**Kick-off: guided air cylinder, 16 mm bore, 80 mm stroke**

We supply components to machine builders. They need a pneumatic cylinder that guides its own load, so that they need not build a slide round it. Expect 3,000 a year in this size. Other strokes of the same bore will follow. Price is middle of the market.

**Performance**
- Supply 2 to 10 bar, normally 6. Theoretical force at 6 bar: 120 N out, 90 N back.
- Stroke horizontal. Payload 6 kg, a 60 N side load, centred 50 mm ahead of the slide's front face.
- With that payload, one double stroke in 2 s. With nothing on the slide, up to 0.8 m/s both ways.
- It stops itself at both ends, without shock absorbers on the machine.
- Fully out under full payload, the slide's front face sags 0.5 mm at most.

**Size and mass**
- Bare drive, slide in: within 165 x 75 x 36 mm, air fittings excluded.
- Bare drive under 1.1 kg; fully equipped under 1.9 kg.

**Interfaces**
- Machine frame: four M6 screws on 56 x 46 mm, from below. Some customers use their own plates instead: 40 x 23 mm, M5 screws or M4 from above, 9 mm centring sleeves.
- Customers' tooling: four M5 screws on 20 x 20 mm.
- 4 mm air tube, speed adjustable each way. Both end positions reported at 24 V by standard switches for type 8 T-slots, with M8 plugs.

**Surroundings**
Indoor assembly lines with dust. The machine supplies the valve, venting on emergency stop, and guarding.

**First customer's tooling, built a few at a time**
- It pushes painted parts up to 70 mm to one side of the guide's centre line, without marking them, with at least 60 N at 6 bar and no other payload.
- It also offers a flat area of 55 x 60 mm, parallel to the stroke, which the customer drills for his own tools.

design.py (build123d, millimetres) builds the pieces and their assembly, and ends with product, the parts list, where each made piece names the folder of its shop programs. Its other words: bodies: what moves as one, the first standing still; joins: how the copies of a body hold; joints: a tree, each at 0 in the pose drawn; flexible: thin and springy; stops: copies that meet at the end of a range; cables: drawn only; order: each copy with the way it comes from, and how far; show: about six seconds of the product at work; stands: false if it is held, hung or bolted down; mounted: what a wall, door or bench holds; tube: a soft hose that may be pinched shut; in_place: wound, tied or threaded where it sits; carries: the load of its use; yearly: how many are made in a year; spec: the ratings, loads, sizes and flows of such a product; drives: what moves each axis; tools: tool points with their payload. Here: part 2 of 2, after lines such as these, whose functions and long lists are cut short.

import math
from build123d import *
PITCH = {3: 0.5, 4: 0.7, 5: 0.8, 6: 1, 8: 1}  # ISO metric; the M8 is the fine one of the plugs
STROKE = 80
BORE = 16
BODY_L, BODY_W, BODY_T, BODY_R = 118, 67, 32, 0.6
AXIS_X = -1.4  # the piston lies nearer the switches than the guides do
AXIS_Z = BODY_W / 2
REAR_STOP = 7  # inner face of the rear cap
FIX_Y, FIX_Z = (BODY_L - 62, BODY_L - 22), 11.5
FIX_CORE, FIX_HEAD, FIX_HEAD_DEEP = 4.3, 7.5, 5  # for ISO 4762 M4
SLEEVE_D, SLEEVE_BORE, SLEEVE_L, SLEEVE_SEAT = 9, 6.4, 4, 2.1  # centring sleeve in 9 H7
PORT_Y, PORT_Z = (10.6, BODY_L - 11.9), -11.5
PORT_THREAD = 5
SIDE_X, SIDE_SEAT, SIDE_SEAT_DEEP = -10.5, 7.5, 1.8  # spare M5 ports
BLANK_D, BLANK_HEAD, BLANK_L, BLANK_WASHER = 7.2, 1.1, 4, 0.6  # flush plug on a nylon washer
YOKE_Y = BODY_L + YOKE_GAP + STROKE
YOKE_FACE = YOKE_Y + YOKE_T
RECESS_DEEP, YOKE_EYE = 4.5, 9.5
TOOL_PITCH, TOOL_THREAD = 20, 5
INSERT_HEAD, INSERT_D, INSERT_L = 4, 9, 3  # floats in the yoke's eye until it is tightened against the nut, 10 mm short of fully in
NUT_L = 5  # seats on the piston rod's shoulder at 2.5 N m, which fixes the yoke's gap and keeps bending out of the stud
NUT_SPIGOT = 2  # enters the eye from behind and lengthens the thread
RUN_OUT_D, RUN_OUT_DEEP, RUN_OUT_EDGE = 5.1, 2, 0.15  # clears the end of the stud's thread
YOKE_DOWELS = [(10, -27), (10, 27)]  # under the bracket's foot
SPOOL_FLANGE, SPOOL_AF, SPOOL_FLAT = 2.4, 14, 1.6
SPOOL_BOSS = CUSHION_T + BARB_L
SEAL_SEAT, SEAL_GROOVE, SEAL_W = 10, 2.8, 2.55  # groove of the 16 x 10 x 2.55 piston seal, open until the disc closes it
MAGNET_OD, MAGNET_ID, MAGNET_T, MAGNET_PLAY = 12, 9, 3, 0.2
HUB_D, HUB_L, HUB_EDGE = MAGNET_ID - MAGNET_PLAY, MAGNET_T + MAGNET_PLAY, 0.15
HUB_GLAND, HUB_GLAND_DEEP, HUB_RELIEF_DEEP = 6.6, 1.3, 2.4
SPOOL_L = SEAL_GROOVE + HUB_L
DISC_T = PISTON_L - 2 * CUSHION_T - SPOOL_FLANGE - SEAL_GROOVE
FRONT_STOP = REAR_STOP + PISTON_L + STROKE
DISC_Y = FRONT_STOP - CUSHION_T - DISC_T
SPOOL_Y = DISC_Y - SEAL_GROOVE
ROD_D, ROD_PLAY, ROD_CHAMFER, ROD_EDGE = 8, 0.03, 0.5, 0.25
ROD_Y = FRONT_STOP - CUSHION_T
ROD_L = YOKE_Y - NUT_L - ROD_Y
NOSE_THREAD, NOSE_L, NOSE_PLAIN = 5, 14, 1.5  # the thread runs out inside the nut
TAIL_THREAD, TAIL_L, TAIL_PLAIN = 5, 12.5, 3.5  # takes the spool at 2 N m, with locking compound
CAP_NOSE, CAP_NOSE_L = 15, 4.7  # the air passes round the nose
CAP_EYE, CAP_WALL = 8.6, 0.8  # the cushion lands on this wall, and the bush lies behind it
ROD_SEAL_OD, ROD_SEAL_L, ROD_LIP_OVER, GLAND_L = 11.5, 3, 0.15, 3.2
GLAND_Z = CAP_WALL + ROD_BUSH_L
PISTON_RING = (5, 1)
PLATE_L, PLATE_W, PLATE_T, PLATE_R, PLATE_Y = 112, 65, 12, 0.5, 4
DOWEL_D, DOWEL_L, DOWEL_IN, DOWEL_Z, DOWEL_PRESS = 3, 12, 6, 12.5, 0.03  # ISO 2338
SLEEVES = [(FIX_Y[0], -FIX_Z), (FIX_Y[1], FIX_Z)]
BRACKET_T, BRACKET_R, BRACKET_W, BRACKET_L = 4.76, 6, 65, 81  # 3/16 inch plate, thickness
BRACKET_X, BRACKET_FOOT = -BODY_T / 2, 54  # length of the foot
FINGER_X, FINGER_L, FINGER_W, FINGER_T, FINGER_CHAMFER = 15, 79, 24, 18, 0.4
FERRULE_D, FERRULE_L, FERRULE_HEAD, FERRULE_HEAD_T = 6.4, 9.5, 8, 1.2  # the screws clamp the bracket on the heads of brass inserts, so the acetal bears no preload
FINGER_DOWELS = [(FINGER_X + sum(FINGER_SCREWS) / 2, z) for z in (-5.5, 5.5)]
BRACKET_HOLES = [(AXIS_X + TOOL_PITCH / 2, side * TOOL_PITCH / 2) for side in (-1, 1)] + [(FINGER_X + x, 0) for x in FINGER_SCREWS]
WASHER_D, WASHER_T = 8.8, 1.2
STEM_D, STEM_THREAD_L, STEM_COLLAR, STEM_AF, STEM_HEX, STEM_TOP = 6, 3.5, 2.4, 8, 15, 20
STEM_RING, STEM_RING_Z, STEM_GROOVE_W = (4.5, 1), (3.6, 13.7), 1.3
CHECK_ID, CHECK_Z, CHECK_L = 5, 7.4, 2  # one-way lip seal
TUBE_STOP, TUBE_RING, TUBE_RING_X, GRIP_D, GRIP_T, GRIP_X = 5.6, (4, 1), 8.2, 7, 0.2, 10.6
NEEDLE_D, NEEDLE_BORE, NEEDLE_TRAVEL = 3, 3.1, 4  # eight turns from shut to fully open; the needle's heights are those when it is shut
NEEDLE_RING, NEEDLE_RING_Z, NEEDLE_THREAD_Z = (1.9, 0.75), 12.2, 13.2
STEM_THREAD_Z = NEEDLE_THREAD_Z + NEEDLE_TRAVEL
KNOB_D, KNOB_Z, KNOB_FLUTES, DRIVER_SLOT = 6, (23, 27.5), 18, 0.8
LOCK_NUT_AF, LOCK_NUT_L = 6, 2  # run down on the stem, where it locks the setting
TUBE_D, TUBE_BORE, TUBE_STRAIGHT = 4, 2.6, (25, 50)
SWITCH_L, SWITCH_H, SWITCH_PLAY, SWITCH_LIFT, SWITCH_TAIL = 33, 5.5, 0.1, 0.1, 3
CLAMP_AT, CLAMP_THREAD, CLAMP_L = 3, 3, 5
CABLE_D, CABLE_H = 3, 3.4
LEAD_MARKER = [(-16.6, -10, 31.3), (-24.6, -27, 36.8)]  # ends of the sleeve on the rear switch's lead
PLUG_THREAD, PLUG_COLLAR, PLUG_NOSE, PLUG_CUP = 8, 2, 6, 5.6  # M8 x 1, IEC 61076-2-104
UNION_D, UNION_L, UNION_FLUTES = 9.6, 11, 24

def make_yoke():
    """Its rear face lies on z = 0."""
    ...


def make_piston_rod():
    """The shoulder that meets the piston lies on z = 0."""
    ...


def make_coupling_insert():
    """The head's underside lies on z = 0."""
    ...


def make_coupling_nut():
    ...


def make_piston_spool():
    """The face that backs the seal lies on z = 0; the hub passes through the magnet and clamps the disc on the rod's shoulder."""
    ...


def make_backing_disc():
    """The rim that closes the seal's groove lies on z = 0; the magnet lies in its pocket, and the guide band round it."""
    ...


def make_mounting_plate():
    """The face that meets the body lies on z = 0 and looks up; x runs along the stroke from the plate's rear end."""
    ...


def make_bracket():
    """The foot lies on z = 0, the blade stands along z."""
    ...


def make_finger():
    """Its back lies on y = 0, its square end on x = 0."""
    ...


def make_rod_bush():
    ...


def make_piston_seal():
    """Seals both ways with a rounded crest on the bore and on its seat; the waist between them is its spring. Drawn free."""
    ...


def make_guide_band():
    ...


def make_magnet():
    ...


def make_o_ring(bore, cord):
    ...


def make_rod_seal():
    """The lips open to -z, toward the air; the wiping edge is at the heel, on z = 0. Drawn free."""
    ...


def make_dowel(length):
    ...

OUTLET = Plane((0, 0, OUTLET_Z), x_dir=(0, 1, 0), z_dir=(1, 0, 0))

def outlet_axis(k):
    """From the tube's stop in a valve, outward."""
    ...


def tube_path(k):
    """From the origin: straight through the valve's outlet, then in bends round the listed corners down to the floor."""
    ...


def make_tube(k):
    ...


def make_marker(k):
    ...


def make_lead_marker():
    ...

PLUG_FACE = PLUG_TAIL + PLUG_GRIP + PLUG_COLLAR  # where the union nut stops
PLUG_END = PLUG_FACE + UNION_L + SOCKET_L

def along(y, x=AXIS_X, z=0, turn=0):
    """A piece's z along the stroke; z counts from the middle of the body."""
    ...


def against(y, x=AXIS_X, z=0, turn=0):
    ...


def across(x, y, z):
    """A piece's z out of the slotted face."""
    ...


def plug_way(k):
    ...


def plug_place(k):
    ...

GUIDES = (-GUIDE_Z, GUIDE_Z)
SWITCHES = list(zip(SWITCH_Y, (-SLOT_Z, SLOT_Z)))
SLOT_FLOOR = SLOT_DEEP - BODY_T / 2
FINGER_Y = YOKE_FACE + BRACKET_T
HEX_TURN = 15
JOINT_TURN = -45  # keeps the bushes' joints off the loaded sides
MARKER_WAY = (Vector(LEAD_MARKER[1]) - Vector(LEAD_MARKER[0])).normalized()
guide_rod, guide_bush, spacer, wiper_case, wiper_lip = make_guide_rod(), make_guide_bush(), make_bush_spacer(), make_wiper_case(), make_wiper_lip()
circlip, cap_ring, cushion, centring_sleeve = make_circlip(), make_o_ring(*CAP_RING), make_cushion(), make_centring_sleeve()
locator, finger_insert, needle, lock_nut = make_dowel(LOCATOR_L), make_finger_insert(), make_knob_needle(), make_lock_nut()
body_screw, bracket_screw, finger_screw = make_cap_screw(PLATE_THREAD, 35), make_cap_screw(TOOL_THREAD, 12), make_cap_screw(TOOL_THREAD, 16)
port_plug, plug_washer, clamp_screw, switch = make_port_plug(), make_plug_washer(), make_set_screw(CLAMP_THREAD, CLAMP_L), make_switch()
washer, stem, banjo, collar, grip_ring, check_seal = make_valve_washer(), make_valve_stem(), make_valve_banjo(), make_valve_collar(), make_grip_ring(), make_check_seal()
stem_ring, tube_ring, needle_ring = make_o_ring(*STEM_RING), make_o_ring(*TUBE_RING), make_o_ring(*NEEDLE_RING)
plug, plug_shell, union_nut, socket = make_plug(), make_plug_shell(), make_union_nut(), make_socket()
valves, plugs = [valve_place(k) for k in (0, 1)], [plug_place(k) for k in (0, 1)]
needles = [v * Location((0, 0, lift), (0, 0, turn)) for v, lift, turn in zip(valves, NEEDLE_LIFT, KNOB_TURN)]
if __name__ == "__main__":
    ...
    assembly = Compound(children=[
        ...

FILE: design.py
        along(FRONT_STOP + CAP_WALL, turn=JOINT_TURN) * make_rod_bush(),  # Rod bush-1
        along(FRONT_STOP + GLAND_Z + GLAND_L) * make_rod_seal(),  # Rod seal-1
        *[Location((SIDE_X, y, SIDE_SEAT_DEEP), (180, 0, 0)) * plug_washer for y in PORT_Y],  # Port sealing washer
        *[Location((SIDE_X, y, SIDE_SEAT_DEEP - BLANK_WASHER), (180, 0, 0)) * port_plug for y in PORT_Y],  # Port plug
        along(ROD_Y) * make_piston_rod(),  # Piston rod-1
        along(SPOOL_Y) * make_piston_spool(),  # Piston spool-1
        along(DISC_Y) * make_backing_disc(),  # Backing disc-1
        along(DISC_Y + HUB_L - HUB_GLAND_DEEP / 2) * make_o_ring(*PISTON_RING),  # Piston O-ring-1
        along(DISC_Y + MAGNET_PLAY) * make_magnet(),  # Magnet-1
        along(SPOOL_Y + SEAL_GROOVE / 2) * make_piston_seal(),  # Piston seal-1
        along(DISC_Y + DISC_T / 2) * make_guide_band(),  # Guide band-1
        against(SPOOL_Y - SPOOL_FLANGE) * cushion,  # Cushion-1
        along(ROD_Y) * cushion,  # Cushion-2
        along(YOKE_Y, 0) * make_yoke(),  # Yoke-1
        *[along(YOKE_Y, 0, z) * guide_rod for z in GUIDES],  # Guide rod
        along(YOKE_Y - NUT_L, turn=HEX_TURN) * make_coupling_nut(),  # Coupling nut-1
        along(YOKE_FACE - RECESS_DEEP, turn=HEX_TURN) * make_coupling_insert(),  # Coupling insert-1
        Plane((BODY_T / 2, PLATE_Y, AXIS_Z), x_dir=(0, 1, 0), z_dir=(-1, 0, 0)).location * make_mounting_plate(),  # Mounting plate-1
        *[across((BODY_T + SLEEVE_L) / 2, y, z) * centring_sleeve for y, z in SLEEVES],  # Centring sleeve
        *[across(FIX_HEAD_DEEP - BODY_T / 2, y, side * FIX_Z) * body_screw for y in FIX_Y for side in (-1, 1)],  # Body screw
        along(PLATE_Y + PLATE_L - DOWEL_IN, (BODY_T + PLATE_T) / 2, DOWEL_Z) * make_dowel(DOWEL_L),  # Dowel-1
        along(YOKE_FACE, 0) * make_bracket(),  # Bracket-1
        *[against(FINGER_Y, x, z) * locator for x, z in YOKE_DOWELS] + [along(YOKE_FACE, x, z) * locator for x, z in FINGER_DOWELS],  # Bracket dowel
        *[along(FINGER_Y, x, z) * bracket_screw for x, z in BRACKET_HOLES[:2]],  # Bracket screw
        Location((FINGER_X, FINGER_Y, AXIS_Z)) * make_finger(),  # Finger-1
        *[against(FINGER_Y, x, z) * finger_insert for x, z in BRACKET_HOLES[2:]],  # Finger insert
        *[against(YOKE_FACE, x, z) * finger_screw for x, z in BRACKET_HOLES[2:]],  # Finger screw
        *[v * washer for v in valves],  # Valve washer
        *[v * stem for v in valves],  # Valve stem
        *[v * banjo for v in valves],  # Valve banjo
        *[v * Location((0, 0, z)) * stem_ring for v in valves for z in STEM_RING_Z],  # Banjo seal
        *[v * Location((0, 0, CHECK_Z)) * check_seal for v in valves],  # Check seal
        *[n * Location((0, 0, NEEDLE_RING_Z)) * needle_ring for n in needles],  # Needle seal
        *[v * OUTLET.offset(TUBE_RING_X).location * tube_ring for v in valves],  # Tube seal
        *[v * OUTLET.location * grip_ring for v in valves],  # Grip ring
        *[v * OUTLET.location * collar for v in valves],  # Release collar
        *[n * needle for n in needles],  # Knob needle
        *[v * lock_nut for v in valves],  # Valve lock nut
        Location(outlet_axis(0).position) * make_tube(0),  # Rear tube-1
        Location(outlet_axis(1).position) * make_tube(1),  # Front tube-1
        Location(outlet_axis(0).position) * make_marker(0),  # Rear marker-1
        Location(outlet_axis(1).position) * make_marker(1),  # Front marker-1
        *[Location((0, y, AXIS_Z + z)) * switch for y, z in SWITCHES],  # Switch
        *[across(SLOT_FLOOR - CLAMP_L, y - CLAMP_AT, z) * clamp_screw for y, z in SWITCHES],  # Clamp screw
        Plane(LEAD_MARKER[0], z_dir=MARKER_WAY).location * make_lead_marker(),  # Lead marker-1
        *[p * plug for p in plugs],  # Plug
        *[p * plug_shell for p in plugs],  # Plug shell
        *[p * union_nut for p in plugs],  # Union nut
        *[p * socket for p in plugs],  # Socket
    ])


def thread(male, d, z0, z1):
    return {"male": male, "d": d, "pitch": PITCH[d], "from": [0, 0, z0], "to": [0, 0, z1]}


def copies(name, *numbers):
    return [f"{name}-{n}" for n in numbers]


def put(names, way, travel):
    return {"put": [names] if isinstance(names, str) else names, "from": list(way), "travel": travel}


def valve_parts(n):
    names = ("Valve stem", "Valve washer", "Valve banjo", "Check seal", "Needle seal", "Tube seal", "Grip ring", "Release collar", "Knob needle", "Valve lock nut")
    return [f"{name}-{n}" for name in names] + copies("Banjo seal", 2 * n - 1, 2 * n)


def switch_lead(k, points):
    y, z = SWITCHES[k]
    start = ["body", [SLOT_FLOOR - CABLE_H, y - SWITCH_L, AXIS_Z + z], [0, -1, 0]]
    end = ["body", list(plug_place(k).position), list(plug_way(k))]
    return lead([start[1], *points, end[1]], start[2], end[2])


def socket_lead(k, points):
    return lead([plug_place(k).position + plug_way(k) * PLUG_END, *points], plug_way(k), Vector(points[-1]) - Vector(points[-2]))


def lead(points, first, last):
    points = [Vector(p) for p in points]
    ways = [Vector(first), *[(b - a).normalized() + (c - b).normalized() for a, b, c in zip(points, points[1:], points[2:])], Vector(last)]
    ways = [MARKER_WAY if any(p == Vector(end) for end in LEAD_MARKER) else w for p, w in zip(points, ways)]
    return {"d": CABLE_D, "finish": "#b4b8b4 plastic", "through": [["body", list(p), list(w.normalized())] for p, w in zip(points, ways)]}


FRONT, REAR, SLOTS, BASE = (0, 1, 0), (0, -1, 0), (-1, 0, 0), (1, 0, 0)
VALVE = "one-way flow control valve M5, 4 mm push-in, exhaust throttled, effective area at least 1 mm2 fully open, 10 bar"
BLANK = "blanking plug M5 with captive sealing washer, hexagon socket"
COMPOSITE = "mild steel strip with sintered bronze and PTFE lining"
WIPER = "metal-cased wiper 12 x 18 x 3.5"
SWITCH = "magnetic proximity switch for T-slot 8, PNP, 24 V 100 mA, short-circuit proof"
PLUG = "moulded cable plug M8, 3 pins, 30 V 3 A"
SOCKET = "moulded cable socket M8, 3 pins, 30 V 3 A"
PUSH = round(0.6 * math.pi * BORE ** 2 / 4)  # N at 6 bar
PULL = round(0.6 * math.pi * (BORE ** 2 - ROD_D ** 2) / 4)
PEAK = round(math.pi * BORE ** 2 / 4)  # at 10 bar

product = {
    "name": "Guided pneumatic cylinder, 16 mm bore, 80 mm stroke",
    "yearly": 3000,  # of this bore and stroke; bracket and finger are the user's own, made a few at a time
    "pieces": {
        "Body": {"folder": "body", "material": "aluminium 6063-T6", "finish": "anodised aluminium"},
        "Yoke": {"folder": "yoke", "material": "steel C45", "finish": "zinc steel"},
        "Guide rod": {"folder": "guide_rod", "material": "stainless steel 420", "finish": "stainless steel"},
        "Piston rod": {"folder": "piston_rod", "material": "stainless steel 303", "finish": "stainless steel",
                       "threads": [thread(True, TAIL_THREAD, -TAIL_L, -TAIL_PLAIN), thread(True, NOSE_THREAD, ROD_L + NOSE_PLAIN, ROD_L + NOSE_L)]},
        "Coupling insert": {"folder": "coupling_insert", "material": "free-cutting steel 11SMnPb30", "finish": "zinc steel", "threads": [thread(False, NOSE_THREAD, -INSERT_L, INSERT_HEAD)]},
        "Coupling nut": {"folder": "coupling_nut", "material": "free-cutting steel 11SMnPb30", "finish": "zinc steel", "threads": [thread(False, NOSE_THREAD, RUN_OUT_DEEP, NUT_L + NUT_SPIGOT)]},
        "Piston spool": {"folder": "piston_spool", "material": "aluminium 6061-T6", "finish": "aluminium",
                         "threads": [thread(False, TAIL_THREAD, -SPOOL_FLANGE - SPOOL_BOSS, SPOOL_L - HUB_RELIEF_DEEP)]},
        "Backing disc": {"folder": "backing_disc", "material": "aluminium 6061-T6", "finish": "aluminium"},
        "Cushion": {"folder": "cushion", "material": "TPU", "finish": "#d8b040 plastic"},
        "Front cap": {"folder": "front_cap", "material": "aluminium 6061-T6", "finish": "anodised aluminium"},
        "Rear cap": {"folder": "rear_cap", "material": "aluminium 6061-T6", "finish": "anodised aluminium"},
        "Bush spacer": {"folder": "bush_spacer", "material": "aluminium 6061-T6", "finish": "aluminium"},
        "Mounting plate": {"folder": "mounting_plate", "material": "aluminium 6063-T6", "finish": "anodised aluminium"},
        "Bracket": {"folder": "bracket", "material": "stainless steel 304", "finish": "stainless steel"},
        "Finger": {"folder": "finger", "material": "acetal (POM)", "finish": "white plastic"},
        "Guide bush": {"bought": "wrapped composite bush 12 x 14 x 10", "material": COMPOSITE, "finish": "tin-plated steel", "grams": 3.1},
        "Rod bush": {"bought": "wrapped composite bush 8 x 10 x 5", "material": COMPOSITE, "finish": "tin-plated steel", "grams": 1.1},
        "Piston seal": {"bought": "pneumatic piston seal 16 x 10 x 2.55, double acting, nitrile, 16 bar", "material": "rubber NBR", "finish": "black rubber", "grams": 0.35},
        "Guide band": {"bought": "slit piston guide ring 16 x 14 x 2.4, acetal", "material": "acetal (POM)", "finish": "black plastic", "grams": 0.15, "flexible": True},
        "Wiper case": {"bought": WIPER, "material": "steel", "finish": "zinc steel", "grams": 0.8},
        "Wiper lip": {"bought": WIPER, "material": "rubber NBR", "finish": "black rubber", "grams": 0.3},
        "Rod seal": {"bought": "snap-in pneumatic rod seal with wiper 8 x 11.5 x 3, polyurethane u-cup, 16 bar", "material": "TPU", "finish": "#2f8f6a plastic", "grams": 0.2},
        "Cap O-ring": {"bought": "ORING 13x1.5", "material": "rubber NBR"},
        "Piston O-ring": {"bought": "ORING 5x1", "material": "rubber NBR"},
        "Circlip": {"bought": "bore circlip DIN 472 17 x 1, groove 17.8 x 1.1", "material": "spring steel", "finish": "zinc steel", "grams": 0.7, "flexible": True},
        "Magnet": {"bought": "ring magnet 12 x 9 x 3, magnetised along, neodymium N35H, 120 C", "material": "neodymium magnet", "finish": "nickel", "grams": 1.1},
        "Port plug": {"bought": BLANK, "material": "brass", "finish": "nickel", "grams": 0.9, "threads": [thread(True, PORT_THREAD, 0, -BLANK_L)]},
        "Port sealing washer": {"bought": BLANK, "material": "PA6", "finish": "black plastic", "grams": 0.02},
        "Centring sleeve": {"bought": "centring sleeve 9 h7 x 4, bore 6.4", "material": "stainless steel", "finish": "stainless steel", "grams": 1},
        # The cap screws carry a locking patch, DIN 267-28
        "Body screw": {"bought": "ISO4762 M4x35", "finish": "stainless steel"},
        "Bracket screw": {"bought": "ISO4762 M5x12", "finish": "stainless steel"},
        "Finger screw": {"bought": "ISO4762 M5x16", "finish": "stainless steel"},
        "Dowel": {"bought": "ISO2338 3x12"},
        "Bracket dowel": {"bought": "ISO2338 3x10"},
        "Finger insert": {"bought": "headed heat-set insert M5 x 9.5, brass, for a 6.4 hole", "material": "brass", "finish": "brass", "grams": 1.5, "threads": [thread(False, TOOL_THREAD, -FERRULE_L, 0)]},
        "Valve stem": {"bought": VALVE, "material": "brass", "finish": "nickel", "grams": 5, "threads": [thread(True, PORT_THREAD, WASHER_T, -STEM_THREAD_L), thread(False, NEEDLE_D, STEM_THREAD_Z, STEM_TOP)]},
        "Valve washer": {"bought": VALVE, "material": "PA6", "finish": "black plastic", "grams": 0.1},
        "Valve banjo": {"bought": VALVE, "material": "brass", "finish": "nickel", "grams": 7},
        "Banjo seal": {"bought": VALVE, "material": "rubber NBR", "finish": "black rubber", "grams": 0.02},
        "Check seal": {"bought": VALVE, "material": "rubber NBR", "finish": "black rubber", "grams": 0.04},
        "Needle seal": {"bought": VALVE, "material": "rubber NBR", "finish": "black rubber", "grams": 0.01},
        "Tube seal": {"bought": VALVE, "material": "rubber NBR", "finish": "black rubber", "grams": 0.02},
        "Grip ring": {"bought": VALVE, "material": "stainless steel", "finish": "stainless steel", "grams": 0.04},
        "Release collar": {"bought": VALVE, "material": "pom", "finish": "#1f6fe0 plastic", "grams": 0.3},
        "Knob needle": {"bought": VALVE, "material": "brass", "finish": "nickel", "grams": 1.8, "threads": [thread(True, NEEDLE_D, NEEDLE_THREAD_Z, KNOB_Z[0])]},
        "Valve lock nut": {"bought": VALVE, "material": "brass", "finish": "nickel", "grams": 0.4, "threads": [thread(False, NEEDLE_D, STEM_TOP, STEM_TOP + LOCK_NUT_L)]},
        "Rear tube": {"bought": "polyurethane air tube 4 x 2.6, blue, 10 bar", "material": "TPU", "finish": "#1e8fd8 plastic", "grams": 1.2, "tube": TUBE_D},
        "Front tube": {"bought": "polyurethane air tube 4 x 2.6, green, 10 bar", "material": "TPU", "finish": "#22c483 plastic", "grams": 1.8, "tube": TUBE_D},
        "Rear marker": {"bought": "wrap-round tube marker 25 mm, self-adhesive vinyl", "material": "PVC", "finish": "white plastic", "grams": 0.1, "flexible": True},
        "Front marker": {"bought": "wrap-round tube marker 20 mm, self-adhesive vinyl", "material": "PVC", "finish": "white plastic", "grams": 0.1, "flexible": True},
        "Lead marker": {"bought": "wrap-round cable marker 20 mm, self-adhesive vinyl", "material": "PVC", "finish": "white plastic", "grams": 0.1, "flexible": True},
        "Switch": {"bought": SWITCH, "material": "PA6", "finish": "black plastic", "grams": 1.5,
                   "threads": [{"male": False, "d": CLAMP_THREAD, "pitch": PITCH[CLAMP_THREAD], "from": [SLOT_FLOOR - SWITCH_H, -CLAMP_AT, 0], "to": [SLOT_FLOOR - SWITCH_LIFT, -CLAMP_AT, 0]}]},
        "Clamp screw": {"bought": "ISO4026 M3x5", "finish": "stainless steel"},  # comes captive in the switch
        "Plug": {"bought": PLUG, "material": "PVC", "finish": "black plastic", "grams": 2},
        "Plug shell": {"bought": PLUG, "material": "brass", "finish": "nickel", "grams": 2, "threads": [thread(True, PLUG_THREAD, PLUG_FACE, PLUG_FACE + PLUG_NOSE)]},
        "Union nut": {"bought": SOCKET, "material": "brass", "finish": "nickel", "grams": 2.3, "threads": [thread(False, PLUG_THREAD, PLUG_FACE, PLUG_FACE + UNION_L - 2)]},
        "Socket": {"bought": SOCKET, "material": "PVC", "finish": "black plastic", "grams": 2},
    },
    "bodies": {
        "body": ["Body-1"],
        "slide": ["Piston rod-1", "Piston spool-1", "Backing disc-1", "Piston O-ring-1", "Magnet-1", "Piston seal-1", "Guide band-1", "Yoke-1", "Coupling nut-1", "Coupling insert-1", "Bracket-1", "Finger-1",
                  *[c for name in ("Cushion", "Guide rod", "Bracket screw", "Finger screw", "Finger insert") for c in copies(name, 1, 2)], *copies("Bracket dowel", 1, 2, 3, 4)],
    },
    "joins": [
        *[[c, "Body-1", "press"] for c in copies("Guide bush", 1, 2, 3, 4) + copies("Wiper case", 1, 2)],
        *[[c, "Yoke-1", "press"] for c in copies("Guide rod", 1, 2)],
        ["Rod bush-1", "Front cap-1", "press"],
        ["Rod seal-1", "Front cap-1", "snap"],
        ["Dowel-1", "Mounting plate-1", "press"],
        *[[c, "Bracket-1", "press"] for c in copies("Bracket dowel", 1, 2, 3, 4)],
        *[[c, "Finger-1", "press"] for c in copies("Finger insert", 1, 2)],  # pressed in hot
        ["Magnet-1", "Backing disc-1", "glue"],
        ["Cushion-1", "Piston spool-1", "snap"],
        ["Cushion-2", "Piston rod-1", "press"],  # shut in between the collar and the backing disc
        *[[c, "Piston rod-1", "glue"] for c in ("Piston spool-1", "Coupling insert-1")],  # locking compound in the threads
        *[[tube, ring, "press"] for tube, ring in (("Rear tube-1", "Grip ring-1"), ("Front tube-1", "Grip ring-2"))],  # the ring's teeth bite until the collar is pushed
        ["Rear marker-1", "Rear tube-1", "glue"],
        ["Front marker-1", "Front tube-1", "glue"],
    ],
    "joints": [{"name": "stroke", "type": "slide", "on": "body", "moves": "slide", "at": [AXIS_X, BODY_L, AXIS_Z], "axis": [0, 1, 0], "range": [-STROKE, 0]}],
    "stops": [{"joint": "stroke", "at": -STROKE, "between": ["Cushion-1", "Rear cap-1"]}, {"joint": "stroke", "at": 0, "between": ["Cushion-2", "Front cap-1"]}],
    # The forces are those going out; coming in they are three quarters. The speed is the bare drive's: with a load or without, the throttles hold the arrival to 0.15 J.
    # As set, the 0.8 kg slide arrives at 550 mm/s in and 590 out; with 6 kg the needles stand one and a half to two turns open, for 200 mm/s.
    # Fully out, 6 kg press on the greased bushes with 540 N in all: at a friction of 0.1 they and the seals take 65 N of the 90 N pull.
    "drives": [{"joint": "stroke", "by": ["Body-1", "Piston spool-1"], "rated": PUSH, "peak": PEAK, "speed": 800, "brake": False}],
    "tools": [{"on": "Bracket-1", "at": [BRACKET_X + BRACKET_T, YOKE_FACE + 50, AXIS_Z], "payload_kg": 6}],
    # Air: 2 to 10 bar from the machine's 5/2 valve, 0.2 Nl a cycle at 6 bar. The blue tube feeds the rear chamber and extends, the green one feeds
    # the front chamber and retracts; each valve throttles its chamber's exhaust. The machine's dump valve vents both on an emergency stop.
    # 24 V DC, 0.2 A, from the machine's controller through the two M8 sockets: pin 1 +24 V, pin 3 0 V, pin 4 signal, 100 mA at most each.
    # Switch-1 reports "in" through Plug-1, Switch-2 reports "out" through Plug-2; each lead has three 0.14 mm2 cores. No lead moves with the slide.
    "cables": [
        switch_lead(0, [*LEAD_MARKER, (-34, -46, 39), (-44, -63, 34), (-49, -73, 24), (-43, -77, 15), (-29, -73, 8.5), (-12, -66, 5.4), (8, -56, 4.9), (42, -42, 4.6), (63, -34, 1.7), (78, -19, 1.8), (85, 3, 3.8)]),
        switch_lead(1, [(-16.4, 60, 37.3), (-19.5, 44, 29.6), (-22, 30, 21.5), (-29, 17, 12), (-34, 4, 5), (-29, -11, 1.6), (-13, -36, 1.6), (2, -62, 1.6), (27, -88, 1.6), (56, -77, 1.6), (86, -34, 1.6), (109, 10, 3.2), (118, 36, 4.7)]),
        socket_lead(0, [(59, 115, 5), (52, 135, 4), (43, 152, 1.6)]),
        socket_lead(1, [(102, 154, 3), (80, 180, 1.6), (47, 186, 1.6)]),
    ],
    "order": [
        {"put": ["Body-1"]},
        put(copies("Guide bush", 1, 2), FRONT, 56),
        put(copies("Bush spacer", 1, 2), FRONT, 46),
        put(copies("Guide bush", 3, 4), FRONT, 16),
        put(["Wiper case-1", "Wiper lip-1"], FRONT, 6),
        put(["Wiper case-2", "Wiper lip-2"], FRONT, 6),
        {"group": "rear cap", "steps": [{"put": ["Rear cap-1"]}, put("Cap O-ring-1", FRONT, 5)]},
        put("@rear cap", REAR, 10),
        put("Circlip-1", REAR, 5),
        {"group": "disc", "steps": [{"put": ["Backing disc-1"]}, put("Magnet-1", REAR, 5), put("Guide band-1", FRONT, 6)]},
        {"group": "spool", "steps": [{"put": ["Piston spool-1"]}, put("Piston seal-1", FRONT, 8), put("Piston O-ring-1", FRONT, 3)]},
        {"group": "piston", "steps": [{"put": ["Piston rod-1"]}, put("Cushion-2", REAR, 16), put("@disc", REAR, 14), put("@spool", REAR, 14), put("Cushion-1", REAR, 4)]},
        put("@piston", FRONT, 34),
        {"group": "front cap", "steps": [{"put": ["Front cap-1"]}, put("Rod bush-1", FRONT, 12), put("Rod seal-1", FRONT, 6), put("Cap O-ring-2", REAR, 10)]},
        put("@front cap", FRONT, 110),
        put("Circlip-2", FRONT, 100),
        put("Coupling nut-1", FRONT, 16),
        {"group": "guide", "steps": [{"put": ["Yoke-1"]}, put(copies("Guide rod", 1, 2), REAR, 12)]},
        put("@guide", FRONT, 58),
        put("Coupling insert-1", FRONT, 12),
        *[put([f"Port plug-{n}", f"Port sealing washer-{n}"], (0, 0, -1), 7) for n in (1, 2)],
        put(copies("Centring sleeve", 1, 2), BASE, 4),
        {"group": "plate", "steps": [{"put": ["Mounting plate-1"]}, put("Dowel-1", FRONT, 8)]},
        put("@plate", BASE, 6),
        put(copies("Body screw", 1, 2, 3, 4), SLOTS, 42),
        {"group": "finger", "steps": [{"put": ["Finger-1"]}, put(copies("Finger insert", 1, 2), REAR, 11)]},
        {"group": "pusher", "steps": [{"put": ["Bracket-1"]}, put(copies("Bracket dowel", 1, 2), REAR, 6), put(copies("Bracket dowel", 3, 4), FRONT, 6), put("@finger", FRONT, 7),
                                      put(copies("Finger screw", 1, 2), REAR, 18)]},
        put("@pusher", FRONT, 10),
        put(copies("Bracket screw", 1, 2), FRONT, 14),
        put("Switch-1", REAR, 32),
        put("Switch-2", FRONT, 46),
        put(copies("Clamp screw", 1, 2), SLOTS, 8),
        put(valve_parts(1), SLOTS, 6),
        put(valve_parts(2), SLOTS, 6),
        put("Rear tube-1", outlet_axis(0).direction, 16),
        put("Front tube-1", outlet_axis(1).direction, 16),
        {"put": ["Rear marker-1", "Front marker-1", "Lead marker-1"], "in_place": "wound"},
        *[step for n in (1, 2) for step in (put([f"Plug-{n}", f"Plug shell-{n}"], (0, 0, 1), 12), put([f"Socket-{n}", f"Union nut-{n}"], plug_way(n - 1), 10))],
    ],
    "show": [{"move": {"stroke": -STROKE}, "seconds": 1.4}, {"move": {"stroke": 0}, "seconds": 1.2}, {"move": {"stroke": -STROKE}, "seconds": 1.4}, {"move": {"stroke": 0}, "seconds": 1.2}],
    "carries": [{"on": ["Bracket-1"], "newtons": 60}],
    "stands": False,
    "mounted": ["Mounting plate-1"],
    "spec": {
        "grams": 1670,  # the drive's 960 g, and an estimate for plate, pusher, valves and switches
        "volts": 24,
        "work": [{"drive": "stroke", "by": "fluid", "out": "stroke", "travel": STROKE, "newtons": PULL, "rated": PUSH}],
        "loads": [{"in": "Body-1", "bar": 10}, {"joint": "stroke", "newtons": PEAK},
                  {"on": "Finger-1", "newtons": PEAK, "way": [0, -1, 0], "at": [FINGER_X + FINGER_L - FINGER_W / 2, FINGER_Y + FINGER_W, AXIS_Z]}],
        "mates": [["Body-1", "M5"], ["Yoke-1", "M5"], ["Mounting plate-1", "M6"]],
        "flows": [
            {"of": "air", "bar": 6, "in": list(outlet_axis(0).position + tube_path(0) @ 0.98), "out": [AXIS_X, REAR_STOP + STROKE / 2, AXIS_Z], "bore": 1.2},
            {"of": "air", "bar": 6, "in": list(outlet_axis(1).position + tube_path(1) @ 0.98), "out": [AXIS_X, FRONT_STOP + CAP_NOSE_L / 2, AXIS_Z + (CAP_NOSE + BORE) / 4], "bore": 1.2},
        ],
    },
}
